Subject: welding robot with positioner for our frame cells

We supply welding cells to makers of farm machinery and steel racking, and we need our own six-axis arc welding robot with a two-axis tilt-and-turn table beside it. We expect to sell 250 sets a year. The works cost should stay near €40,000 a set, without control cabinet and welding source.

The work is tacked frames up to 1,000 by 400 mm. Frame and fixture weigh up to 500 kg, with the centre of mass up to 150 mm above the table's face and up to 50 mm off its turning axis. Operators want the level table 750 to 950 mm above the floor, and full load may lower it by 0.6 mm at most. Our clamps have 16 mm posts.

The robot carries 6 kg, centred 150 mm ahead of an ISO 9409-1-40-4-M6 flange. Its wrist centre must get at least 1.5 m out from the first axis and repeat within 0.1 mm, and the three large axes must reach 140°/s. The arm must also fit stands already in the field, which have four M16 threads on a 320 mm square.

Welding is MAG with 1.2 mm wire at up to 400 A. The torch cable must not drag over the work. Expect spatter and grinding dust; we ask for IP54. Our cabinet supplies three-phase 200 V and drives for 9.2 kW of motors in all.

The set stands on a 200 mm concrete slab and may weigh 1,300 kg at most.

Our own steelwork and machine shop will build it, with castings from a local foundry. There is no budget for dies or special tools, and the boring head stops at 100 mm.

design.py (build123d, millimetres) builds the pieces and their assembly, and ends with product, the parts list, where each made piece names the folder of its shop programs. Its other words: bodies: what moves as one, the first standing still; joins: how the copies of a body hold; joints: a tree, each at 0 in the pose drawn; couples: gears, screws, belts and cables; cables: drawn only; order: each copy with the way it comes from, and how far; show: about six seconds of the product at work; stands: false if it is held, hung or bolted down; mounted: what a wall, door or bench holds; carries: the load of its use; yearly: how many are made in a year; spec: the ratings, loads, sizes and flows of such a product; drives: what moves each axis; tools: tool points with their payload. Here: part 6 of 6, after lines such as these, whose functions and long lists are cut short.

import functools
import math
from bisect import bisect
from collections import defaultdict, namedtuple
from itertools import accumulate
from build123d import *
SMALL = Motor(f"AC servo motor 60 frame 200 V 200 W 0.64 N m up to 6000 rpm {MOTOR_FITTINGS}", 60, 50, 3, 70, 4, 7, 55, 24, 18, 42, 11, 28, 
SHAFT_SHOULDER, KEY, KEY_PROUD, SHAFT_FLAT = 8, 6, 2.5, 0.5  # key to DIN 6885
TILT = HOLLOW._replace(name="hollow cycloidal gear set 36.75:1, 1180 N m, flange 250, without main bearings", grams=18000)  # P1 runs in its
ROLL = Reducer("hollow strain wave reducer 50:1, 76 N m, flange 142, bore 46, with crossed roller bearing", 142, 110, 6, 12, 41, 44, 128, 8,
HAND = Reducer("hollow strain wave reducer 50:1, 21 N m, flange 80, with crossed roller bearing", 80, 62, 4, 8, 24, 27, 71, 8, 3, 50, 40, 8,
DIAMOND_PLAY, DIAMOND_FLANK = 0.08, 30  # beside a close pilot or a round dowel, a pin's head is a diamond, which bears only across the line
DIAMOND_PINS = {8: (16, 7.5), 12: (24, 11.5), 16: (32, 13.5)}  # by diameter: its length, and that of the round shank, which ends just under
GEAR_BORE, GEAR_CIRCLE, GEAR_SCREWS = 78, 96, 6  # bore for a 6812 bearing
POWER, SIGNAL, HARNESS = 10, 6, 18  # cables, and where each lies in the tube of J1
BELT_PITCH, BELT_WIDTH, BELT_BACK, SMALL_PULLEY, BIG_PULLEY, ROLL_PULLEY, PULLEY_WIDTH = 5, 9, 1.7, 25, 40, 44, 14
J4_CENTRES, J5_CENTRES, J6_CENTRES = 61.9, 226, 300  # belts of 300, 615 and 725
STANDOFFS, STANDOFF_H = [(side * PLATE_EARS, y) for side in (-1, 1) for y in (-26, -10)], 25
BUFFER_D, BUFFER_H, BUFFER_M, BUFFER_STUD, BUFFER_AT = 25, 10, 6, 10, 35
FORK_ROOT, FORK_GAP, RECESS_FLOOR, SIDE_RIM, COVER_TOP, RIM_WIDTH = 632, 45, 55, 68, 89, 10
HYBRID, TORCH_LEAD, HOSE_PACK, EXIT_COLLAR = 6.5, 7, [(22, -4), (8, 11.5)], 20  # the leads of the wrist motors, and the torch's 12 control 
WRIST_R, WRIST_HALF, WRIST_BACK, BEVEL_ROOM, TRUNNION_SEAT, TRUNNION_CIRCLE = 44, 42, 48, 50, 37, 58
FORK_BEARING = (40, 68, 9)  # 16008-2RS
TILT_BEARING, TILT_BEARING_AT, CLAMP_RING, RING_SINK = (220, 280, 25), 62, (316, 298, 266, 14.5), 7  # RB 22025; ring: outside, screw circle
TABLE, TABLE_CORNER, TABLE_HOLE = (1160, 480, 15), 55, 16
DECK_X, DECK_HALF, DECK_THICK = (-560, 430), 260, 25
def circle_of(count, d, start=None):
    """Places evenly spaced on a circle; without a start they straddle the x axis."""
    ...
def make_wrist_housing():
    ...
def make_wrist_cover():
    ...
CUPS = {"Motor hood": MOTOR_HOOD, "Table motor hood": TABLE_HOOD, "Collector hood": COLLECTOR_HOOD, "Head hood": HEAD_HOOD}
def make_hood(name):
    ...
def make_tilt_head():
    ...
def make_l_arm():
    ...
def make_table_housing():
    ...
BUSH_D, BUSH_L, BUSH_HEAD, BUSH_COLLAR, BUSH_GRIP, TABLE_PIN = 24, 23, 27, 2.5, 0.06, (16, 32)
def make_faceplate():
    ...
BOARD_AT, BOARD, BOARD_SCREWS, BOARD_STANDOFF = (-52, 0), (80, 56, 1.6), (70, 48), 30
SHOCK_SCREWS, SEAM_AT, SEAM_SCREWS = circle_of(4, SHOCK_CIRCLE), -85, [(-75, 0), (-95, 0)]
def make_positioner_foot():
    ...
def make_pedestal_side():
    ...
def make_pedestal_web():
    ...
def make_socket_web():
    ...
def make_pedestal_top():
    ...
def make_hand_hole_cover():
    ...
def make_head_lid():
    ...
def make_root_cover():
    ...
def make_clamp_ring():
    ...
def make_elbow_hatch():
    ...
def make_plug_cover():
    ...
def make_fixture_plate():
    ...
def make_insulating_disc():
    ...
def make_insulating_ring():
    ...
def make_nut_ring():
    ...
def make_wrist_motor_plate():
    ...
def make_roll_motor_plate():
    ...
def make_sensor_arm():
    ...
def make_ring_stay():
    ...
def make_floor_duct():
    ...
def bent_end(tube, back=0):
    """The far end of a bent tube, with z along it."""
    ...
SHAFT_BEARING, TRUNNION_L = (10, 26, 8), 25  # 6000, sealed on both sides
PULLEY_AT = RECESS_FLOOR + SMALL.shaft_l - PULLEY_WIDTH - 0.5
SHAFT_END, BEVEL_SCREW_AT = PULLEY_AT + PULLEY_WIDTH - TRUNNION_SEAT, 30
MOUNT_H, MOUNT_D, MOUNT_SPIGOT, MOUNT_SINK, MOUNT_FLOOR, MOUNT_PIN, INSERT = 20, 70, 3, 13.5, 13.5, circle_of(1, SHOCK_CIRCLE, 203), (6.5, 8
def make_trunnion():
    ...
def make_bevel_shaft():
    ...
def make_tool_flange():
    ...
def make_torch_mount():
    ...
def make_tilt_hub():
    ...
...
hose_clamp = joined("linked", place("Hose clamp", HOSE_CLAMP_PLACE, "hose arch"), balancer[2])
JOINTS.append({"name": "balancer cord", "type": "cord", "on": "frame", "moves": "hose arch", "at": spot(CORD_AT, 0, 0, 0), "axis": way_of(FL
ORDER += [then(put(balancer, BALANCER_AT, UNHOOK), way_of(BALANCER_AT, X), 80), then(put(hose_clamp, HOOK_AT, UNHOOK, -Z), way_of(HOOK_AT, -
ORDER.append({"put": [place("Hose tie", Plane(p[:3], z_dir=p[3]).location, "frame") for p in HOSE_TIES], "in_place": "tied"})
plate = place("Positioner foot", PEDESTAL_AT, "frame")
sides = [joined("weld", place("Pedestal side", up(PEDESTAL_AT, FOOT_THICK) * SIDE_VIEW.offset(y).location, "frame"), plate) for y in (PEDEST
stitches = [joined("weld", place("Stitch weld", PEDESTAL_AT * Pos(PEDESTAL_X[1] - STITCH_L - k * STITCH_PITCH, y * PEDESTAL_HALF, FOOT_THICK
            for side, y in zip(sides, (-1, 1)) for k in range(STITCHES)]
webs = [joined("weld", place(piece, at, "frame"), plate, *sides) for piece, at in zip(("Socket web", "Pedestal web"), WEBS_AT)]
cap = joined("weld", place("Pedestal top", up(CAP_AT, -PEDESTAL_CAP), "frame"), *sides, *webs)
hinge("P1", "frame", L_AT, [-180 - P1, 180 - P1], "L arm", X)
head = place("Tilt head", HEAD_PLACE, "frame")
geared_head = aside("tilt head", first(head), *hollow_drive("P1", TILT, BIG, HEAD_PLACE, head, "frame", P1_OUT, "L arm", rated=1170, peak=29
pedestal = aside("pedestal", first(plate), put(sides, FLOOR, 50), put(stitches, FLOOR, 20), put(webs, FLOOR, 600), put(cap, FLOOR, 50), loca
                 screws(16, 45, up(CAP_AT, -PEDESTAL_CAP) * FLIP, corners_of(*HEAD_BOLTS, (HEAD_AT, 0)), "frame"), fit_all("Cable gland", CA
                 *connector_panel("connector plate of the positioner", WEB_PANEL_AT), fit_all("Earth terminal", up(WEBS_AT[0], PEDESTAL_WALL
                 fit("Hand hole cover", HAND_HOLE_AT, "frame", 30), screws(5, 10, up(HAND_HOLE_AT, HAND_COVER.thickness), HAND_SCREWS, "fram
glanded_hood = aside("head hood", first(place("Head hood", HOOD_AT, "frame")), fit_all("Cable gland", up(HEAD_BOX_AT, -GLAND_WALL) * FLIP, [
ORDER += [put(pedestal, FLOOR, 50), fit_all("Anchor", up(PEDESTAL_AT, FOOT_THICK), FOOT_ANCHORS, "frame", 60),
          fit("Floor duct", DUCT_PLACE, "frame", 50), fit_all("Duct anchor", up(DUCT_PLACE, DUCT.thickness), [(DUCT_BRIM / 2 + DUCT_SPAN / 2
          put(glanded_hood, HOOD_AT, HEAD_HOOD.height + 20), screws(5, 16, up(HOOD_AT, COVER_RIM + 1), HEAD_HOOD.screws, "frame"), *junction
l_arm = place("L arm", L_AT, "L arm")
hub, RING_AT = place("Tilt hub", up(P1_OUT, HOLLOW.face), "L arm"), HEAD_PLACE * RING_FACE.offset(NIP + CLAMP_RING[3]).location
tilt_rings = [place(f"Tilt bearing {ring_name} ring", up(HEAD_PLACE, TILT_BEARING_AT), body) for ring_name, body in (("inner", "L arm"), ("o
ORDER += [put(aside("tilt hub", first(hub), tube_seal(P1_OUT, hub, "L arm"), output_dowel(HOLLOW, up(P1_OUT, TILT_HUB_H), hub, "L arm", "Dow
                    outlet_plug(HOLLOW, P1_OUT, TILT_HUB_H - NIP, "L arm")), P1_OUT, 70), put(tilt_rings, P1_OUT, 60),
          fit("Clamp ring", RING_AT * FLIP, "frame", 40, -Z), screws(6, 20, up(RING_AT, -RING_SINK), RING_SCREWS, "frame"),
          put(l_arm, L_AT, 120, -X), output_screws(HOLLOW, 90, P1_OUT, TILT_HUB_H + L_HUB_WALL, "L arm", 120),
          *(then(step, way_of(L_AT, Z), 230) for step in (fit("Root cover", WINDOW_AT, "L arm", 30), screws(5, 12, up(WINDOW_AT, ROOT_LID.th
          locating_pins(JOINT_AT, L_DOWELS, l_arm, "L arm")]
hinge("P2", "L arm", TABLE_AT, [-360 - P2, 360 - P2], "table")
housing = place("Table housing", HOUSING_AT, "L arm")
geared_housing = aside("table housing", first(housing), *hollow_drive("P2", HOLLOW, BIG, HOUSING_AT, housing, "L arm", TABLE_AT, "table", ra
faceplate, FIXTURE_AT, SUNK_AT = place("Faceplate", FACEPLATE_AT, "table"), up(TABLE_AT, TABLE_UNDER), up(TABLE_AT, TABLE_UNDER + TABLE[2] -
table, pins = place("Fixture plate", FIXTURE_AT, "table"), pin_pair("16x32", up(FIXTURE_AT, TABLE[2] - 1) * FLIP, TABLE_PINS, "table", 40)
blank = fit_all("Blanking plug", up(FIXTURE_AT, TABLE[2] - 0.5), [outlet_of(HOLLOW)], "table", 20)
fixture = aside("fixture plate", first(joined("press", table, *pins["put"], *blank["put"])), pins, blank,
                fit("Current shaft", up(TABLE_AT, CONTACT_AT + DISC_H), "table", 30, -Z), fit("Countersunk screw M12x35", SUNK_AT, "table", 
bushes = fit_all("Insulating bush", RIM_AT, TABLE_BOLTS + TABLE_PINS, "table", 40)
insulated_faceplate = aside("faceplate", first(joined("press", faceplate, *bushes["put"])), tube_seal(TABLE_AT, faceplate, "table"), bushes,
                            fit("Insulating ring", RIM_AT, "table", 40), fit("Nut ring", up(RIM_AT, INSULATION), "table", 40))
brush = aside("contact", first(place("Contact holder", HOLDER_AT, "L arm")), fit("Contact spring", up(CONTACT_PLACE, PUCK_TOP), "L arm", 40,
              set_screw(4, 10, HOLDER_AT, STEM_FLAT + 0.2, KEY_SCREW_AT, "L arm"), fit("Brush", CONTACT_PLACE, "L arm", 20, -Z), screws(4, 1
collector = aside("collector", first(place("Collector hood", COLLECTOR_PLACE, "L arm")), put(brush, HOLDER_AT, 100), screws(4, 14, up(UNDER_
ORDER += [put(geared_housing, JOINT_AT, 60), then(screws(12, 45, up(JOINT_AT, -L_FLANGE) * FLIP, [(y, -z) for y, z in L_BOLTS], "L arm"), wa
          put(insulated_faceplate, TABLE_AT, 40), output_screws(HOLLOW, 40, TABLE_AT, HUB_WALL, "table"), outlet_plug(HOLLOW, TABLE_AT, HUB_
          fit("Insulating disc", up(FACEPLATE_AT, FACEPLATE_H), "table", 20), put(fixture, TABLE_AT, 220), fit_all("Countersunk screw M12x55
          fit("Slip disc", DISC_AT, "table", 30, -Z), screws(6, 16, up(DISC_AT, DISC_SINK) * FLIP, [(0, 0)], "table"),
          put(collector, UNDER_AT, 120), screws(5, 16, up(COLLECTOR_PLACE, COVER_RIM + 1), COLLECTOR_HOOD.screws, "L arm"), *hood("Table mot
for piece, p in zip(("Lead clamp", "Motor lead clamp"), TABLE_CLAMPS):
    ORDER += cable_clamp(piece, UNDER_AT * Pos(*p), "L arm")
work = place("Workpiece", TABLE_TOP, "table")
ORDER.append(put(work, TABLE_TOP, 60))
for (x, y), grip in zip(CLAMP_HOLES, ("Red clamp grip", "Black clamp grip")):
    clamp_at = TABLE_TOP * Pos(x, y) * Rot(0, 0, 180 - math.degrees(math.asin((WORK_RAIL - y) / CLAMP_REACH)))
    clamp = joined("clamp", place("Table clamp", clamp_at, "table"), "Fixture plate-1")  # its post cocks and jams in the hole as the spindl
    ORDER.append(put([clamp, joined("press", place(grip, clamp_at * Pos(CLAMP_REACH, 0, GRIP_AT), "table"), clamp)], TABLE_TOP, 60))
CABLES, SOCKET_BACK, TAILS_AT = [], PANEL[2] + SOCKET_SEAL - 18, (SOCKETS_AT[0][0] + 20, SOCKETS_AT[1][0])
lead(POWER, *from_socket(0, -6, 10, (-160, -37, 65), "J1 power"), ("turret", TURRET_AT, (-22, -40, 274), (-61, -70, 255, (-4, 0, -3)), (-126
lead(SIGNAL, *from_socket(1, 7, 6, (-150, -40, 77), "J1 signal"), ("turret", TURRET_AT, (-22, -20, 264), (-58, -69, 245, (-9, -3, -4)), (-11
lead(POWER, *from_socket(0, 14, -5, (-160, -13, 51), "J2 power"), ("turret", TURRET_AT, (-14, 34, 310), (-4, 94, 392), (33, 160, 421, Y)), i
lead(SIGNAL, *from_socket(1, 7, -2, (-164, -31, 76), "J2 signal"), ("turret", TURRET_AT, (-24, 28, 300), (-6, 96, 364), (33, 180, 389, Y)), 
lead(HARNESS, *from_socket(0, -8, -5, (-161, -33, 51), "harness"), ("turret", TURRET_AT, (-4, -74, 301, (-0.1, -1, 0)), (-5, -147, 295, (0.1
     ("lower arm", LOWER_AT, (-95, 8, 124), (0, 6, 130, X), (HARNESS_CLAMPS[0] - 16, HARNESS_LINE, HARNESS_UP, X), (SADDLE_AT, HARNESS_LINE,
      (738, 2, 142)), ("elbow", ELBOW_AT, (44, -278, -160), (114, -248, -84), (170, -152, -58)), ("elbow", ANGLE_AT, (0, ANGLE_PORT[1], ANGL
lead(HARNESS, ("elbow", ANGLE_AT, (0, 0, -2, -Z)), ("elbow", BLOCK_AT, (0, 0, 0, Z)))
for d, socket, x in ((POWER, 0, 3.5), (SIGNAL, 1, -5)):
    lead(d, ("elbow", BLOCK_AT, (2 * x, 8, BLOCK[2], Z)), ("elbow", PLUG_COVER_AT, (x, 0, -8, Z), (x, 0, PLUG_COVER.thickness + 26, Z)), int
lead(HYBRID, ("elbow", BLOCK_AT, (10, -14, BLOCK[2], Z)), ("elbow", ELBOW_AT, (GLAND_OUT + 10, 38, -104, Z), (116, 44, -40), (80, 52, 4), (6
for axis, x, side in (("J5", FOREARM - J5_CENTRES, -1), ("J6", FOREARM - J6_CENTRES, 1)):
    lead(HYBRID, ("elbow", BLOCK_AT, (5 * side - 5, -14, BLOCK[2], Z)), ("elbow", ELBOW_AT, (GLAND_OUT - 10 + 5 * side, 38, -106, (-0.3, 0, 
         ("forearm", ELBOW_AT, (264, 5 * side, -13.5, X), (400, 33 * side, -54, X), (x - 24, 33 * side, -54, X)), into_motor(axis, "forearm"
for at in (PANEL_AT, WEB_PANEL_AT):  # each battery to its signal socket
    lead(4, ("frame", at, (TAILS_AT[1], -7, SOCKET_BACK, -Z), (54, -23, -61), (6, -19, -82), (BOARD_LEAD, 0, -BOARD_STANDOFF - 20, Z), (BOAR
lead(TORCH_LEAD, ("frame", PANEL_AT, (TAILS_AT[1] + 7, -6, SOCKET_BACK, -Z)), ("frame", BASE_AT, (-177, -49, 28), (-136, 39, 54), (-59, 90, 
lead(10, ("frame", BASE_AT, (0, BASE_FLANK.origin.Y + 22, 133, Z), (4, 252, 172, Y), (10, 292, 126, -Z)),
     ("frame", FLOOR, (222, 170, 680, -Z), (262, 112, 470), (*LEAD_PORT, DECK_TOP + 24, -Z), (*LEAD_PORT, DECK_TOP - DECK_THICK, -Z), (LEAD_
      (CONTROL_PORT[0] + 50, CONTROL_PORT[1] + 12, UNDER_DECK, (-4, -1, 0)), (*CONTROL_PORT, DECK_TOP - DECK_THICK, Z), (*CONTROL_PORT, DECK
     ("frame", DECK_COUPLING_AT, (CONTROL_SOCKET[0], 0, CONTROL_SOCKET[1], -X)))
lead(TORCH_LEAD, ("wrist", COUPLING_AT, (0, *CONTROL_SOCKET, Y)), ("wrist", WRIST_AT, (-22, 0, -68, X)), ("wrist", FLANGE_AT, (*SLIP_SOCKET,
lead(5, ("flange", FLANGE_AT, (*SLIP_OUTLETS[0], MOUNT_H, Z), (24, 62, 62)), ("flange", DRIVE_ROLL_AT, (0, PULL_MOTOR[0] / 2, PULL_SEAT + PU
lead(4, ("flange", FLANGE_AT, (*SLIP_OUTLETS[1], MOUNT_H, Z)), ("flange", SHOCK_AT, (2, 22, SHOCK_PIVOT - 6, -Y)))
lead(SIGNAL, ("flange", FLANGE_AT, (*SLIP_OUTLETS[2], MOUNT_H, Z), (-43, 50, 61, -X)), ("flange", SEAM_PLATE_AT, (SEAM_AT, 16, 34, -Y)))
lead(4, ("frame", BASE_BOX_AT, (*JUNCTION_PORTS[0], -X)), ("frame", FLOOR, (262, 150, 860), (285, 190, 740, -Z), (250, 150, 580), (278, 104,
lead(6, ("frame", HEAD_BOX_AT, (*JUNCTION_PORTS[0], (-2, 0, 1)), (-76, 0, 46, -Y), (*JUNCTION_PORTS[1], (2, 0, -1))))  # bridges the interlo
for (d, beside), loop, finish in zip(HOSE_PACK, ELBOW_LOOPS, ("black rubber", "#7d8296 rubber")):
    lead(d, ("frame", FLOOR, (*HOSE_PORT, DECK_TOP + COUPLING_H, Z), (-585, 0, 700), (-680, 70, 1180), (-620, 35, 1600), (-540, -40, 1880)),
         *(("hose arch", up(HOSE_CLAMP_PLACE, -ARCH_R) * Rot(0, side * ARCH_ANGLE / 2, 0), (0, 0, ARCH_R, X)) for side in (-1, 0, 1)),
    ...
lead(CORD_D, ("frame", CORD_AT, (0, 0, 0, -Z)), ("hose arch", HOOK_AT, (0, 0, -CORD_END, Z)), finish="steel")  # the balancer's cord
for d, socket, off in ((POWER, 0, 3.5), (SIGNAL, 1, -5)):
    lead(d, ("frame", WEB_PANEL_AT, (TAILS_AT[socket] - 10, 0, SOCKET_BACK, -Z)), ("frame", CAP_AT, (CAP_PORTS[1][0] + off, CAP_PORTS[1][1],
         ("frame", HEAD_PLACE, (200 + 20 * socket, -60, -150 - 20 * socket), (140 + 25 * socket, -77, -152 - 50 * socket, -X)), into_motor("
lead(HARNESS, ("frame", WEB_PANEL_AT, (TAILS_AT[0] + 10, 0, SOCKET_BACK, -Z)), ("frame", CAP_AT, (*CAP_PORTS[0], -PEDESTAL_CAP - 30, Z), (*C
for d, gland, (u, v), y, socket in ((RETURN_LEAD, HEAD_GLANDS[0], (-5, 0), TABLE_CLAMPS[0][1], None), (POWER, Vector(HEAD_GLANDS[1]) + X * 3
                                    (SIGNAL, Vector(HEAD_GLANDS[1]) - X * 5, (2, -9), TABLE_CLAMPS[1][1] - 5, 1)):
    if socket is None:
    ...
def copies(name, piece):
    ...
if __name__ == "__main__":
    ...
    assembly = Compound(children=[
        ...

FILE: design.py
        *copies("Motor pulley", make_pulley(SMALL_PULLEY, SMALL.shaft, PULLEY_AT - RECESS_FLOOR - SHAFT_SHOULDER)),  # Motor pulley
        *copies("Roll motor plate", make_roll_motor_plate()),  # Roll motor plate
        *copies("Motor standoff", make_standoff(4, 7, STANDOFF_H, 7)),  # Motor standoff
        *copies("Roll belt", make_belt(ROLL_PULLEY, J4_CENTRES)),  # Roll belt
        *copies("Plug block", make_plug_block()),  # Plug block
        *copies("Plug cover", make_plug_cover()),  # Plug cover
        *copies("Wrist reducer case", make_reducer_case(HAND)),  # Wrist reducer case
        *copies("Wrist reducer output", make_reducer_output(HAND)),  # Wrist reducer output
        *copies("Wrist reducer wave generator", make_wave_generator(HAND)),  # Wrist reducer wave generator
        *copies("Wrist reducer main bearing", make_reducer_bearing(HAND)),  # Wrist reducer main bearing
        *copies("Wrist reducer lip seal", make_reducer_seal(HAND)),  # Wrist reducer lip seal
        *copies("Wrist housing", make_wrist_housing()),  # Wrist housing
        *copies("Wrist seal", make_wrist_seal()),  # Wrist seal
        *copies("Bevel wheel", make_bevel_wheel()),  # Bevel wheel
        *copies("Trunnion", make_trunnion()),  # Trunnion
        *copies("Bevel shaft", make_bevel_shaft()),  # Bevel shaft
        *copies("Key", make_key()),  # Key
        *copies("Shaft bearing inner ring", make_shaft_bearing(True)),  # Shaft bearing inner ring
        *copies("Shaft bearing outer ring", make_shaft_bearing(False)),  # Shaft bearing outer ring
        *copies("Bevel pinion", make_bevel_pinion()),  # Bevel pinion
        *copies("Fork bearing inner ring", make_bearing_ring(FORK_BEARING, True)),  # Fork bearing inner ring
        *copies("Fork bearing outer ring", make_bearing_ring(FORK_BEARING, False)),  # Fork bearing outer ring
        *copies("Bearing retainer", make_bearing_retainer()),  # Bearing retainer
        *copies("Bearing carrier", make_bearing_carrier()),  # Bearing carrier
        *copies("Ring stay", make_ring_stay()),  # Ring stay
        *copies("Tool flange", make_tool_flange()),  # Tool flange
        *copies("Pitch pulley", make_pulley(BIG_PULLEY, HAND.bore)),  # Pitch pulley
        *copies("Wrist motor plate", make_wrist_motor_plate()),  # Wrist motor plate
        *copies("Pitch belt", make_belt(BIG_PULLEY, J5_CENTRES)),  # Pitch belt
        *copies("Wrist cover", make_wrist_cover()),  # Wrist cover
        *copies("Shaft pulley", make_pulley(SMALL_PULLEY, SHAFT_BEARING[0], PULLEY_AT - TRUNNION_SEAT - TRUNNION_L)),  # Shaft pulley
        *copies("Flange belt", make_belt(SMALL_PULLEY, J6_CENTRES)),  # Flange belt
        *copies("Elbow hatch", make_elbow_hatch()),  # Elbow hatch
        *copies("Grommet", make_grommet()),  # Grommet
        *copies("Torch neck", make_torch_neck()),  # Torch neck
        *copies("Neck insulation", make_neck_insulation()),  # Neck insulation
        *copies("Neck jacket", make_neck_jacket()),  # Neck jacket
        *copies("Neck liner", make_neck_liner()),  # Neck liner
        *copies("Neck nut", make_neck_nut()),  # Neck nut
        *copies("Neck O-ring", make_o_ring(NECK_RING[0] + 0.3, NECK_RING[1])),  # Neck O-ring
        *copies("Sensor arm", make_sensor_arm()),  # Sensor arm
        *copies("Seam sensor", make_seam_sensor()),  # Seam sensor
        *copies("Hand liner", make_hand_liner()),  # Hand liner
        *copies("Torch mount", make_torch_mount()),  # Torch mount
        *copies("Threaded insert", ring(4, *INSERT, -INSERT[1])),  # Threaded insert
        *copies("Washer M6", make_washer(6)),  # Washer M6
        *copies("Shock sensor", make_shock_sensor()),  # Shock sensor
        *copies("Torch body", make_torch_body()),  # Torch body
        *copies("Pull motor", make_pull_motor()),  # Pull motor
        *copies("Drive roll", make_feed_roll(PULL_SEAT + 14.9)),  # Drive roll

        *copies("Pressure roll", make_feed_roll(9.9)),  # Pressure roll
        *copies("Rotary joint", make_rotary_joint()),  # Rotary joint
        *copies("Flexible lead", make_flexible_lead()),  # Flexible lead
        *copies("Lead jacket", make_lead_jacket()),  # Lead jacket
        *copies("Slip ring rotor", make_slip_ring_rotor()),  # Slip ring rotor
        *copies("Slip ring stator", make_slip_ring_stator()),  # Slip ring stator
        *copies("Contact tip", make_contact_tip()),  # Contact tip
        *copies("Nozzle insulator", make_nozzle_insulator()),  # Nozzle insulator
        *copies("Gas nozzle", make_gas_nozzle()),  # Gas nozzle
        *copies("Positioner foot", make_positioner_foot()),  # Positioner foot
        *copies("Pedestal side", make_pedestal_side()),  # Pedestal side
        *copies("Stitch weld", make_stitch_weld()),  # Stitch weld
        *copies("Socket web", make_socket_web()),  # Socket web
        *copies("Pedestal web", make_pedestal_web()),  # Pedestal web
        *copies("Pedestal top", make_pedestal_top()),  # Pedestal top
        *copies("Hand hole cover", make_hand_hole_cover()),  # Hand hole cover
        *copies("Tilt head", make_tilt_head()),  # Tilt head
        *copies("Tilt reducer case", make_reducer_case(TILT)),  # Tilt reducer case
        *copies("Tilt reducer output", make_reducer_output(TILT)),  # Tilt reducer output
        *copies("Tilt reducer input sleeve", make_reducer_sleeve()),  # Tilt reducer input sleeve
        *copies("Tilt reducer lip seal", make_reducer_seal(TILT)),  # Tilt reducer lip seal
        *copies("Tilt reducer O-ring", make_reducer_o_ring(TILT)),  # Tilt reducer O-ring
        *copies("Floor duct", make_floor_duct()),  # Floor duct
        *copies("Duct anchor", make_duct_anchor()),  # Duct anchor
        *copies("Head hood", make_hood("Head hood")),  # Head hood
        *copies("Head lid", make_head_lid()),  # Head lid
        *copies("L arm", make_l_arm()),  # L arm
        *copies("Tilt hub", make_tilt_hub()),  # Tilt hub
        *copies("Tilt bearing inner ring", make_bearing_ring(TILT_BEARING, True)),  # Tilt bearing inner ring
        *copies("Tilt bearing outer ring", make_bearing_ring(TILT_BEARING, False)),  # Tilt bearing outer ring
        *copies("Clamp ring", make_clamp_ring()),  # Clamp ring
        *copies("Root cover", make_root_cover()),  # Root cover
        *copies("Table housing", make_table_housing()),  # Table housing
        *copies("Faceplate", make_faceplate()),  # Faceplate
        *copies("Fixture plate", make_fixture_plate()),  # Fixture plate
        *copies("Current shaft", make_current_shaft()),  # Current shaft
        *copies("Contact holder", make_contact_holder()),  # Contact holder
        *copies("Contact spring", make_contact_spring()),  # Contact spring
        *copies("Current contact", make_current_contact()),  # Current contact
        *copies("Collector hood", make_hood("Collector hood")),  # Collector hood
        *copies("Insulating disc", make_insulating_disc()),  # Insulating disc
        *copies("Insulating bush", make_insulating_bush()),  # Insulating bush
        *copies("Insulating ring", make_insulating_ring()),  # Insulating ring
        *copies("Nut ring", make_nut_ring()),  # Nut ring
        *copies("Blanking plug", make_blanking_plug()),  # Blanking plug
        *copies("Slip disc", make_slip_disc()),  # Slip disc
        *copies("Brush", make_brush()),  # Brush
        *copies("Table motor hood", make_hood("Table motor hood")),  # Table motor hood
        *copies("Lead clamp", make_cable_clamp(RETURN_LEAD)),  # Lead clamp
        *copies("Motor lead clamp", make_cable_clamp(POWER + SIGNAL)),  # Motor lead clamp
        *copies("Workpiece", make_workpiece()),  # Workpiece
        *copies("Table clamp", make_table_clamp()),  # Table clamp
        *copies("Red clamp grip", make_clamp_grip()),  # Red clamp grip
        *copies("Black clamp grip", make_clamp_grip()),  # Black clamp grip
        *copies("Screw M3x8", make_screw(3, 8)),  # Screw M3x8
        *copies("Screw M3x10", make_screw(3, 10)),  # Screw M3x10
        *copies("Screw M3x12", make_screw(3, 12)),  # Screw M3x12
        *copies("Screw M3x14", make_screw(3, 14)),  # Screw M3x14
        *copies("Screw M3x16", make_screw(3, 16)),  # Screw M3x16
        *copies("Set screw M4x5", make_set_screw(4, 5)),  # Set screw M4x5
        *copies("Set screw M4x6", make_set_screw(4, 6)),  # Set screw M4x6
        *copies("Set screw M4x8", make_set_screw(4, 8)),  # Set screw M4x8
        *copies("Screw M4x8", make_screw(4, 8)),  # Screw M4x8
        *copies("Screw M4x10", make_screw(4, 10)),  # Screw M4x10
        *copies("Set screw M4x10", make_set_screw(4, 10)),  # Set screw M4x10
        *copies("Screw M4x12", make_screw(4, 12)),  # Screw M4x12
        *copies("Screw M4x14", make_screw(4, 14)),  # Screw M4x14
        *copies("Screw M4x16", make_screw(4, 16)),  # Screw M4x16
        *copies("Screw M5x10", make_screw(5, 10)),  # Screw M5x10
        *copies("Screw M5x12", make_screw(5, 12)),  # Screw M5x12
        *copies("Screw M5x16", make_screw(5, 16)),  # Screw M5x16
        *copies("Screw M6x8", make_screw(6, 8)),  # Screw M6x8
        *copies("Screw M6x10", make_screw(6, 10)),  # Screw M6x10
        *copies("Dowel 6x12", make_dowel(6, 12)),  # Dowel 6x12
        *copies("Screw M6x16", make_screw(6, 16)),  # Screw M6x16
        *copies("Screw M6x20", make_screw(6, 20)),  # Screw M6x20
        *copies("Screw M6x25", make_screw(6, 25)),  # Screw M6x25
        *copies("Screw M6x35", make_screw(6, 35)),  # Screw M6x35
        *copies("Screw M6x45", make_screw(6, 45)),  # Screw M6x45
        *copies("Dowel 8x16", make_dowel(8, 16)),  # Dowel 8x16
        *copies("Screw M8x10", make_screw(8, 10)),  # Screw M8x10
        *copies("Screw M8x20", make_screw(8, 20)),  # Screw M8x20
        *copies("Screw M8x25", make_screw(8, 25)),  # Screw M8x25
        *copies("Screw M8x30", make_screw(8, 30)),  # Screw M8x30
        *copies("Screw M8x85", make_screw(8, 85)),  # Screw M8x85
        *copies("Screw M8x100", make_screw(8, 100)),  # Screw M8x100
        *copies("Screw M10x12", make_screw(10, 12)),  # Screw M10x12
        *copies("Screw M10x25", make_screw(10, 25)),  # Screw M10x25
        *copies("Screw M10x35", make_screw(10, 35)),  # Screw M10x35
        *copies("Screw M10x40", make_screw(10, 40)),  # Screw M10x40
        *copies("Dowel 12x24", make_dowel(12, 24)),  # Dowel 12x24
        *copies("Screw M12x30", make_screw(12, 30)),  # Screw M12x30
        *copies("Countersunk screw M12x35", make_countersunk_screw(12, 35)),  # Countersunk screw M12x35
        *copies("Countersunk screw M12x55", make_countersunk_screw(12, 55)),  # Countersunk screw M12x55
        *copies("Screw M12x40", make_screw(12, 40)),  # Screw M12x40
        *copies("Screw M12x45", make_screw(12, 45)),  # Screw M12x45
        *copies("Screw M12x90", make_screw(12, 90)),  # Screw M12x90
        *copies("Dowel 16x32", make_dowel(*TABLE_PIN)),  # Dowel 16x32
        *copies("Diamond pin 8x16", make_diamond_pin(8)),  # Diamond pin 8x16
        *copies("Diamond pin 12x24", make_diamond_pin(12)),  # Diamond pin 12x24
        *copies("Diamond pin 16x32", make_diamond_pin(16)),  # Diamond pin 16x32
        *copies("Screw M16x40", make_screw(16, 40)),  # Screw M16x40
        *copies("Screw M16x45", make_screw(16, 45)),  # Screw M16x45
    ])

WHITE, DARK, STEEL = "#ecede6 paint", "#3b3f46 paint", "steel"
S235, IRON, A356, AL = "mild steel S235", "cast iron", "aluminium A356", "aluminium 6061-T6"
MADE = {
    (S235, "#2c2f3a paint"): ["Floor pad", "Sleeper", "Near beam", "Far beam", "Deck", "Cable guard", "Guard cheek", "Guide saddle"],
    (S235, DARK): ["Positioner foot", "Pedestal side", "Pedestal web", "Socket web", "Pedestal top", "Hand hole cover", "Boom", "Brace", "Hanger", "Balancer lug"],
    (S235, "#54443f paint"): ["Mast", "Mast foot", "Mast lug"],
    (S235, WHITE): ["Plinth skirt", "End stop", "Duct post", "Riser foot", "Riser tube", "Riser flange", "Head lid", "Root cover", "Connector plate", "Elbow hatch", "Plug cover", "Clamp ring"],
    (S235, "#7c8182 paint"): ["Floor duct"],
    (S235, "#c8242c paint"): ["Hose guide", "Guide gusset"],
    (S235, "#33353d paint"): ["Fixture plate"],  # its top and the seat of the current shaft stay bare; one finish for all
    (S235, "blackened steel"): ["Sensor arm", "Stop block"],
    (S235, "zinc steel"): ["Wrist motor plate", "Roll motor plate", "Ring stay", "Nut ring"],
    (IRON, WHITE): ["Base", "Turret", "Tilt head", "L arm", "Table housing"],
    (IRON, DARK): ["Faceplate"],
    (A356, WHITE): ["Lower arm", "Elbow housing", "Forearm", "Wrist housing", "Wrist cover", *CUPS],
    (AL, WHITE): ["Shoulder cap", "Elbow cap", "Roll plate"],
    ("case-hardening steel 16MnCr5", STEEL): ["Centre gear", "Pinion"],
    ("steel C45", STEEL): ["Cable tube", "Trunnion", "Bevel shaft", "Bearing retainer", "Bearing carrier", "Hand liner", "Tilt hub"],
    ("alloy steel 42CrMo4", "blackened steel"): ["Tool flange"],
    ("copper", "copper"): ["Current shaft", "Slip disc"],
    ("brass C360", "brass"): ["Current contact"],
    ("phenolic laminate", "#6b4426 plastic"): ["Insulating disc", "Insulating ring", "Insulating bush", "Contact holder"],
    ("phenolic laminate", "black plastic"): ["Torch mount"],
    (AL, "aluminium"): ["Roll liner"],
    ("rubber NBR", "black rubber"): ["Connector gasket"],
    ("spring steel", STEEL): ["Contact spring"],
    ("FR4", "green"): ["Battery board"]}
PIECES = {name: {"folder": name.lower().replace(" ", "_"), "material": material, "finish": finish} for (material, finish), names in MADE.items() for name in names}


def bought(piece, name, finish, material, grams, threads=()):
    if piece in PLACES:
        PIECES[piece] = {"bought": name, "finish": finish, "material": material, "grams": round(grams, 1)} | ({"threads": list(threads)} if threads else {})


for piece in PLACES:
    for kind, standard in (("Screw ", "ISO4762 "), ("Countersunk screw ", "ISO10642 "), ("Set screw ", "ISO4026 "), ("Dowel ", "ISO2338 "), ("Washer ", "ISO7089 "), ("Shaft bearing ", "")):
        if piece.startswith(kind):
            PIECES[piece] = {"bought": piece.replace(kind, standard) if standard else "BEARING 6000"}
for m, name in MOTOR_NAMES.items():
    bought(f"{name} stator", m.name, "#2b2c30 paint", "aluminium", 0.22 * m.grams)
    bought(f"{name} winding", m.name, "copper", "copper", 0.32 * m.grams)
    bought(f"{name} rotor", m.name, STEEL, "steel", 0.2 * m.grams, [thread(8, m.shaft_l, m.shaft_l - 20)] * (m is not SMALL))
    bought(f"{name} brake", m.name, "#2b2c30 paint", "steel", 0.18 * m.grams)
    bought(f"{name} encoder", m.name, "black plastic", "PBT", 0.04 * m.grams)
    bought(f"{name} bearing", m.name, STEEL, "steel", 0.02 * m.grams)
    bought(f"{name} O-ring", m.name, "black rubber", "rubber NBR", 1)
for r, name in REDUCER_NAMES.items():
    bought(f"{name} case", r.name, WHITE if r.spigot > 10 else "blackened steel", "steel", 0.34 * r.grams)
    bought(f"{name} output", r.name, STEEL, "steel", 0.52 * r.grams, reducer_threads(r))
    bought(f"{name} main bearing", r.name, STEEL, "steel", 0.04 * r.grams)
    bought(f"{name} lip seal", r.name, "black rubber", "rubber NBR", 0.002 * r.grams)
    bought(f"{name} O-ring", r.name, "black rubber", "rubber NBR", 2)
    bought(f"{name} input sleeve", r.name, STEEL, "steel", 0.06 * r.grams, [thread(6, SLEEVE_AT, SLEEVE_AT + 9, at=p) for p in circle_of(GEAR_SCREWS, GEAR_CIRCLE)])
    bought(f"{name} input gear", r.name, STEEL, "steel", 260)
    bought(f"{name} wave generator", r.name, STEEL, "steel", 0.08 * r.grams)
for piece, teeth, bore, grams in (("Motor pulley", SMALL_PULLEY, SMALL.shaft, 42), ("Shaft pulley", SMALL_PULLEY, SHAFT_BEARING[0], 43), ("Pitch pulley", BIG_PULLEY, HAND.bore, 95), ("Roll pulley", ROLL_PULLEY, ROLL.bore, 55)):
    bought(piece, f"timing pulley HTD 5M {teeth} teeth bore {bore} with keyway", "aluminium", "aluminium", grams, [radial_thread(4, bore / 2, pulley_d(teeth) / 2, PULLEY_WIDTH / 2)])
for piece, length in (("Roll belt", 300), ("Pitch belt", 615), ("Flange belt", 725)):
    bought(piece, f"timing belt HTD {length}-5M-9", "black rubber", "rubber CR", 0.035 * length)
for ring_name, share in (("inner ring", 0.45), ("outer ring", 0.55)):
    bought(f"Gear bearing {ring_name}", "ball bearing 6812 60 x 78 x 10", STEEL, "steel", 104 * share)
    bought(f"Fork bearing {ring_name}", "sealed ball bearing 16008-2RS 40 x 68 x 9", STEEL, "steel", 125 * share)
    bought(f"Tilt bearing {ring_name}", "sealed crossed roller bearing RB 22025 220 x 280 x 25", STEEL, "steel", 4100 * share)
bought("Bevel wheel", "hardened mitre gear module 1.5 30 teeth bore 25 with keyway", STEEL, "steel", 260, [radial_thread(4, HAND.bore / 2, 18, WHEEL_SCREW)])
bought("Bevel pinion", "hardened mitre gear module 1.5 30 teeth bore 10 with keyway", STEEL, "steel", 95, [radial_thread(4, SHAFT_BEARING[0] / 2, 10.5, BEVEL_SCREW_AT)])
bought("Anchor", "floor anchor M16 with nut and washer", "zinc steel", "steel", 130)
bought("Duct anchor", "floor anchor M8 with nut and washer", "zinc steel", "steel", 11)
bought("Earth terminal", "earth stud M6 with nuts and toothed washers", "brass", "brass", 14, [thread(6, 0, -9, True)])
bought("Tube seal", "rotary shaft seal DIN 3760 A 60 x 75 x 8", "black rubber", "rubber NBR", 18)
bought("End washer", "shaft end washer 8.4 x 28 x 3", "blackened steel", "steel", 13)
bought("Grease nipple", "grease nipple DIN 71412 A M6", "zinc steel", "steel", 4, [thread(6, 0, -6, True)])
bought("Buffer", "urethane stop buffer 25 x 10, 90 Shore A, on a steel plate with stud M6", "black plastic", "steel", 14, [thread(BUFFER_M, 0, -BUFFER_STUD, True)])
bought("Board standoff", "hexagon standoff M3 x 30", "brass", "brass", 6, [thread(3, 0, -4, True), thread(3, BOARD_STANDOFF, BOARD_STANDOFF - 9)])
bought("Motor standoff", "hexagon standoff M4 x 25", "zinc steel", "steel", 8, [thread(4, 0, -7, True), thread(4, STANDOFF_H, STANDOFF_H - 9)])
bought("Cable gland", "cable gland M25 x 1.5", "nickel", "brass", 55, [thread(25, 0, -10, True)])
bought("Deck coupling", "insulated bulkhead coupling for current, wire and gas M25 x 1.5, 400 A, with a keyed 12-pin socket for the hose's control cores", "white plastic", "brass", 260, [thread(25, 0, -DECK_THICK, True)])
for piece, finish, material, grams, *threads in (("Hose coupling", "white plastic", "brass", 175, thread(25, 0, -10, True)), ("Current tube", "copper", "copper", 140),
                                                 ("Current tube sleeve", "white plastic", "PTFE", 10), ("Wire liner", STEEL, "steel", 25)):
    bought(piece, "insulated torch coupling M25 x 1.5 for a hollow wrist, 400 A, with bell mouth, keyed 12-pin socket, sleeved current tube and wire liner", finish, material, grams, threads)
bought("Angled gland", "split 90 degree cable gland M25 x 1.5", "nickel", "brass", 140, [thread(25, 0, -10, True)])
bought("Grommet", "grommet for a 40 hole", "black rubber", "rubber NBR", 12)
bought("Exit grommet", "split membrane grommet for a 40 hole", "black rubber", "rubber NBR", 14)
bought("Wrist seal", "rotary shaft seal 17 x 23 x 3", "black rubber", "rubber NBR", 2)
for size, (length, shank) in DIAMOND_PINS.items():
    bought(f"Diamond pin {size}x{length}", f"hardened straight diamond locating pin {size} x {length}, shank p6, head {size - DIAMOND_PLAY:g}", STEEL, "steel", 0.0048 * size ** 2 * length)
bought("Key", "parallel key DIN 6885 A 3 x 3 x 10", STEEL, "steel", 0.7)
PIECES["Liner O-ring"] = {"bought": "ORING 105x2"}
bought("Guide bush", "cable bushing for 1 1/2 inch pipe", "#c8242c rubber", "rubber NBR", 8)
for piece, bore in (("Harness clamp", HARNESS), ("Lead clamp", RETURN_LEAD), ("Motor lead clamp", POWER + SIGNAL)):
    bought(piece, f"clamp body DIN 3015-1 group 2 for {bore}", "black plastic", "PP", 22)
for piece, finish, material, grams in (("Balancer", WHITE, "steel", 560), ("Balancer stop", "black rubber", "rubber NBR", 4), ("Balancer hook", "zinc steel", "steel", 21), ("Balancer latch", STEEL, "spring steel", 0.3)):
    bought(piece, "spring balancer 1.5 to 3 kg, 1 m of steel cord, with cord stop and two latched swivel hooks", finish, material, grams)
PIECES["Balancer latch"]["flexible"] = True
bought("Hose clamp", "split hose pack saddle 30, radius 80, with an eye for a balancer", "black plastic", "PA6", 35)
bought("Hose tie", "cable tie 9 wide", "black plastic", "PA6", 3)

bought("Stitch weld", "MAG filler wire G3Si1, as laid in a fillet of 8 x 50", DARK, "steel", 12.5)
for piece, name, grams in (("Power socket", "modular power socket size 16 B with gasket, 9 contacts of 690 V 40 A, 24 of 250 V 10 A and earth", 260),
                           ("Harness socket", "keyed signal socket MIL-DTL-26482 shell 22 with gasket, 55 contacts of 7.5 A", 85)):
    bought(piece, name, "aluminium", "aluminium", grams)
    bought(f"{piece} gasket", name, "black rubber", "rubber NBR", 2)
bought("Junction box", "junction box IP65 with keyed 40 A sockets and 400 A welding terminal", "#c9cac2 paint", "aluminium", 380)
bought("Plug block", "keyed plug block for four motors 400 V 30 A, with a screened row for their encoders", "#d9d2b8 plastic", "PA6", 70)
bought("Shock sensor", "torch shock sensor 24 V, trips at 1 degree and yields 10", "aluminium", "aluminium", 420)
for piece, finish, material, grams in (("Rotary joint", "brass", "brass", 45), ("Flexible lead", "copper", "copper", 48), ("Lead jacket", "black rubber", "silicone rubber", 2)):
    bought(piece, "insulated rotary joint for current and gas, 400 A, with a jacketed hollow braid of 70 mm2 and plug pin", finish, material, grams)
for piece, finish, material, grams, *threads in (("Torch body", "black plastic", "brass", 440, thread(25, TORCH_BODY_L - 10, TORCH_BODY_L, True), *(thread(4, BODY_SPIGOT[0] / 2 - BODY_SCREW_SEAT, -BODY_TAP, on=on) for on in BODY_SCREWS),
                                                  thread(4, PULL_NOSE[0] / 2, PULL_MOTOR[0] / 2 - 4, on=Plane(FEED_AXES[0].location * PULL_LOCK.location))),
                                                 ("Pull motor", "black plastic", "steel", 190), ("Drive roll", STEEL, "steel", 17), ("Pressure roll", STEEL, "steel", 12)):
    bought(piece, "push-pull MAG robot torch body 400 A in an insulated housing, with gear motor 24 V 40 W, encoder, drive roll and sprung pressure roll for 1.2 wire", finish, material, grams, threads)
for piece, grams, threads in (("Slip ring rotor", 55, [radial_thread(4, MOUNT_D / 2, SLIP_COLLAR / 2, SLIP_SCREW_AT)]), ("Slip ring stator", 85, [thread(3, 0, -8, on=SLIP_PAD)])):
    bought(piece, "through-bore slip ring 70, 12 ways of 60 V 3 A, four of them screened for Ethernet, with keyed socket", "black plastic", "aluminium", grams, threads)
bought("Brush", "copper-graphite brush 54 x 14 on a copper back, 450 A", "#6a4a3c", "copper graphite", 165)
bought("Blanking plug", "blanking plug for a 16 hole", "black rubber", "silicone rubber", 2)
for piece, finish, material, grams in (("Loom clamp", "black plastic", "PA6", 50), ("Loom clamp insert", "black rubber", "rubber NBR", 20)):
    bought(piece, "split cable clamp 38 with an insert for leads of 18, 2 x 10 and 2 x 6", finish, material, grams)
for piece, finish, material, grams in (("Loom seal", "black rubber", "rubber NBR", 48), ("Loom seal rings", "zinc steel", "steel", 55)):
    bought(piece, "split expanding cable seal with strain relief for a 52 bore, for leads of 18, 2 x 10 and 2 x 6", finish, material, grams)
for piece, finish, material, grams, *threads in (("Torch neck", "copper", "copper", 135, thread(TIP_THREAD, 0, -TIP_DEPTH, on=bent_end(NECK))), ("Neck insulation", "white plastic", "glass fibre laminate", 7),
                                                 ("Neck jacket", "blackened steel", "steel", 32), ("Neck liner", STEEL, "steel", 12), ("Neck O-ring", "black rubber", "rubber FKM", 0.2),
                                                 ("Neck nut", "black plastic", "brass", 30, thread(25, -8, NECK_COLLAR[1]))):
    bought(piece, "gas-cooled MAG robot torch neck 400 A, 30 degrees, keyed, with wire liner, insulation, steel jacket, O-ring and insulated union nut", finish, material, grams, threads)
bought("Threaded insert", "self-tapping threaded insert M4 x 8", "brass", "brass", 1.2, [thread(4, 0, -INSERT[1]), {"male": True, "d": INSERT[0], "pitch": -0.75, "from": [0, 0, 0], "to": [0, 0, -INSERT[1]]}])
for piece, finish, material, grams in (("Gas nozzle", "copper", "copper", 50), ("Nozzle insulator", "#6b4426 plastic", "glass fibre laminate", 3)):
    bought(piece, "insulated clip-on gas nozzle 14 for a 16 neck", finish, material, grams)
bought("Contact tip", "contact tip for 1.2 wire on its gas diffuser M10", "copper", "copper", 22, [thread(TIP_THREAD, 0, -10, True)])
bought("Seam sensor", "laser seam sensor 24 V 3 W", "#b9bcc0 paint", "aluminium", 190, [thread(4, 0, 10, at=(x - SEAM_AT, y)) for x, y in SEAM_SCREWS])
for piece, finish, material, grams in (("Table clamp", "zinc steel", "steel", 460), ("Red clamp grip", "#c8242c plastic", "PP", 40), ("Black clamp grip", "black plastic", "PP", 40)):
    bought(piece, "screw clamp for welding tables with 16 holes", finish, material, grams)
bought("Workpiece", "the customer's frame of 40 x 40 tube, tacked", STEEL, "steel", 10900)
PIECES["Workpiece"]["prop"] = True

# The taught program: the table brings each of the frame's two long fillets into the flat position, and the torch runs along it.
AXES, FEED_SPEED = ("J1", "J2", "J3", "J4", "J5", "J6", "P1", "P2"), 1200  # the drive roll feeds 10 m a minute while the arc burns
PROGRAM = [  # the eight axes, seconds, arc on
    (-34.3, -26.0, 0.6, 24.8, -29.6, 47.4, 105, 184, 1.3, False),
    (-34.3, -15.4, 11.1, 28.0, -48.5, 37.5, 105, 184, 0.4, False),
    (-33.7, -5.5, -4.1, 27.1, -44.1, 40.6, 105, 184, 0.4, True),
    (-33.2, 5.1, -21.7, 26.1, -37.9, 44.3, 105, 184, 0.4, True),
    (-32.9, 17.6, -44.0, 25.2, -29.3, 48.9, 105, 184, 0.4, True),
    (-30.7, 15.2, -66.8, 15.5, 3.5, 32.3, 105, 184, 0.4, False),
    (-22.6, 11.1, -61.0, -22.6, -4.1, -50.0, 105, 364, 0.9, False),
    (-22.6, 15.3, -39.9, -21.9, -27.6, -40.4, 105, 364, 0.4, False),
    (-21.8, 5.3, -22.1, -22.1, -34.5, -36.9, 105, 364, 0.4, True),
    (-20.9, -3.4, -7.5, -22.4, -39.7, -33.8, 105, 364, 0.4, True),
    (-19.7, -11.6, 5.3, -22.6, -43.7, -31.1, 105, 364, 0.4, True),
    (-5, -25, -5, 0, -20, 0, 60, 364, 0.7, False)]
WIRE_FED = list(accumulate(FEED_SPEED * seconds * arc for *_, seconds, arc in PROGRAM))

product = {
    "name": "Six-axis arc welding robot with a two-axis L positioner",
    "yearly": 250,
    "pieces": PIECES,
    "bodies": dict(BODIES),
    "joins": JOINS,
    "joints": JOINTS,  # each axis has its whole range; the controller's zones keep torch, arm, mast, the hose pack's rising run and plinth apart where the ranges would let them meet
    "couples": COUPLES,
    "drives": DRIVES,
    "tools": [{"on": "Tool flange-1", "at": spot(FLANGE_AT, 0, 0, 0), "payload_kg": 6}, {"on": "Fixture plate-1", "at": spot(FIXTURE_AT, 0, 0, TABLE[2]), "payload_kg": 500}],
    # Rails, from the controller's cabinet (3 x 200 V behind a 32 A breaker) and the welding source with its wire feeder and spool, which are left out:
    #   motors     200 V from eight servo drives on a 280 V link, each with its own current limit
    #   brakes     24 V, 8 A; a relay output and a fuse for each brake: 0.9 A fused at 2 on the large motors, 0.3 A fused at 1 on the small ones
    #   wire feed  24 V, 3 A from the welding source's push-pull driver, by way of the cabinet
    #   sensors    24 V, 1 A; encoders 5 V, 2 A, and 3.6 V, 0.2 mA from the fused cells on the battery boards of base and pedestal while the cabinet is off
    #   welding    400 A at 34 V, insulated from the arm by couplings, sleeve and torch mount, and from the positioner by disc and bushes
    #   earth      a core in each motor's lead to its frame, and so to its link; a stud each on base and pedestal for the cell's bonding leads
    # Motor with brake from the power socket, and encoder from the signal socket:
    #   J1         drive 1, 8 A, 24 A peak; 40 A contacts, 10 lead of 2.5 mm2 up the J1 tube; encoder: 6 lead
    #   J2         drive 2, 12 A, 36 A peak; 40 A contacts, 10 lead of 2.5 mm2 up the J1 tube; encoder: 6 lead
    #   J3         drive 3, 8 A, 24 A peak; 40 A contacts, 18 harness unbroken to the 30 A plug block in the elbow, 10 lead; encoder: harness, 6 lead
    #   J4 to J6   drives 4 to 6, 1.6 A, 4.8 A peak; 10 A contacts (9 for phases, 12 for the six brakes), harness, plug block, one 6.5 hybrid lead of 0.5 mm2 each
    #   P1         drive 7, 12 A, 36 A peak; 40 A contacts in the pedestal, 10 lead of 2.5 mm2; encoder: 6 lead
    #   P2         drive 8, the same; 18 harness to the head's junction box, 10 and 6 leads through P1 and along the L arm
    # Each harness takes its screened encoder cores from the signal socket; it is drawn from the power socket alone
    # The torch's 12 control cores: 2 for the shock sensor (safety input), 6 for the seam sensor (24 V and Ethernet port), 4 for the pull motor and its encoder (push-pull driver).
    #   From the signal socket a 7 lead to the base's junction box, a 10 lead under the deck to the deck coupling's socket, inside the torch hose to the hose coupling's socket,
    #   a 7 lead round the wrist to the slip ring on J6, and from its rotor a 4, a 6 and a 5 lead.
    # Welding current, wire and gas: deck coupling, torch and gas hose, current tube of 85 mm2 through the wrist, rotary joint, braid through the shock sensor, body, neck, diffuser and tip.
    # The current returns by table, current shaft, slip disc, brush, contact and a 15 lead of 70 mm2 through its own gland to the terminal in the head's junction box.
    # Stop: the buttons on cabinet and pendant, the gate's switch and the shock sensor open two contactors before the drives, and all brakes close.
    "cables": CABLES,
    "order": ORDER,
    "carries": [{"on": ["Fixture plate-1"], "newtons": 4900}, {"on": ["Tool flange-1"], "newtons": 60}],
    "stands": False,
    "mounted": [*pads, plate, "Floor duct-1", *(name for name in BODIES["frame"] if name.startswith(("Anchor", "Duct anchor")))],
    "show": [{"move": dict(zip(AXES, angles)) | {"wire feed": fed}, "seconds": seconds, "steady": arc} for (*angles, seconds, arc), fed in zip(PROGRAM, WIRE_FED)],
    # The mass is an estimate: the arm 195 kg, the positioner with its pedestal 590, plinth, riser and mast 330.
    "spec": {"grams": 1115000, "volts": 200, "watts": 9200, "mates": [["Tool flange-1", "PCD 40"], ["Base-1", "holes 320"]],
             "flows": [{"of": "shielding gas", "bar": 0.5, "in": spot(COUPLING_AT, -HOSE_PACK[1][1], 0, COUPLING_H - 2), "out": spot(NOZZLE_AT, 5, 0, NOZZLE_L - 2), "bore": 2}]},
}
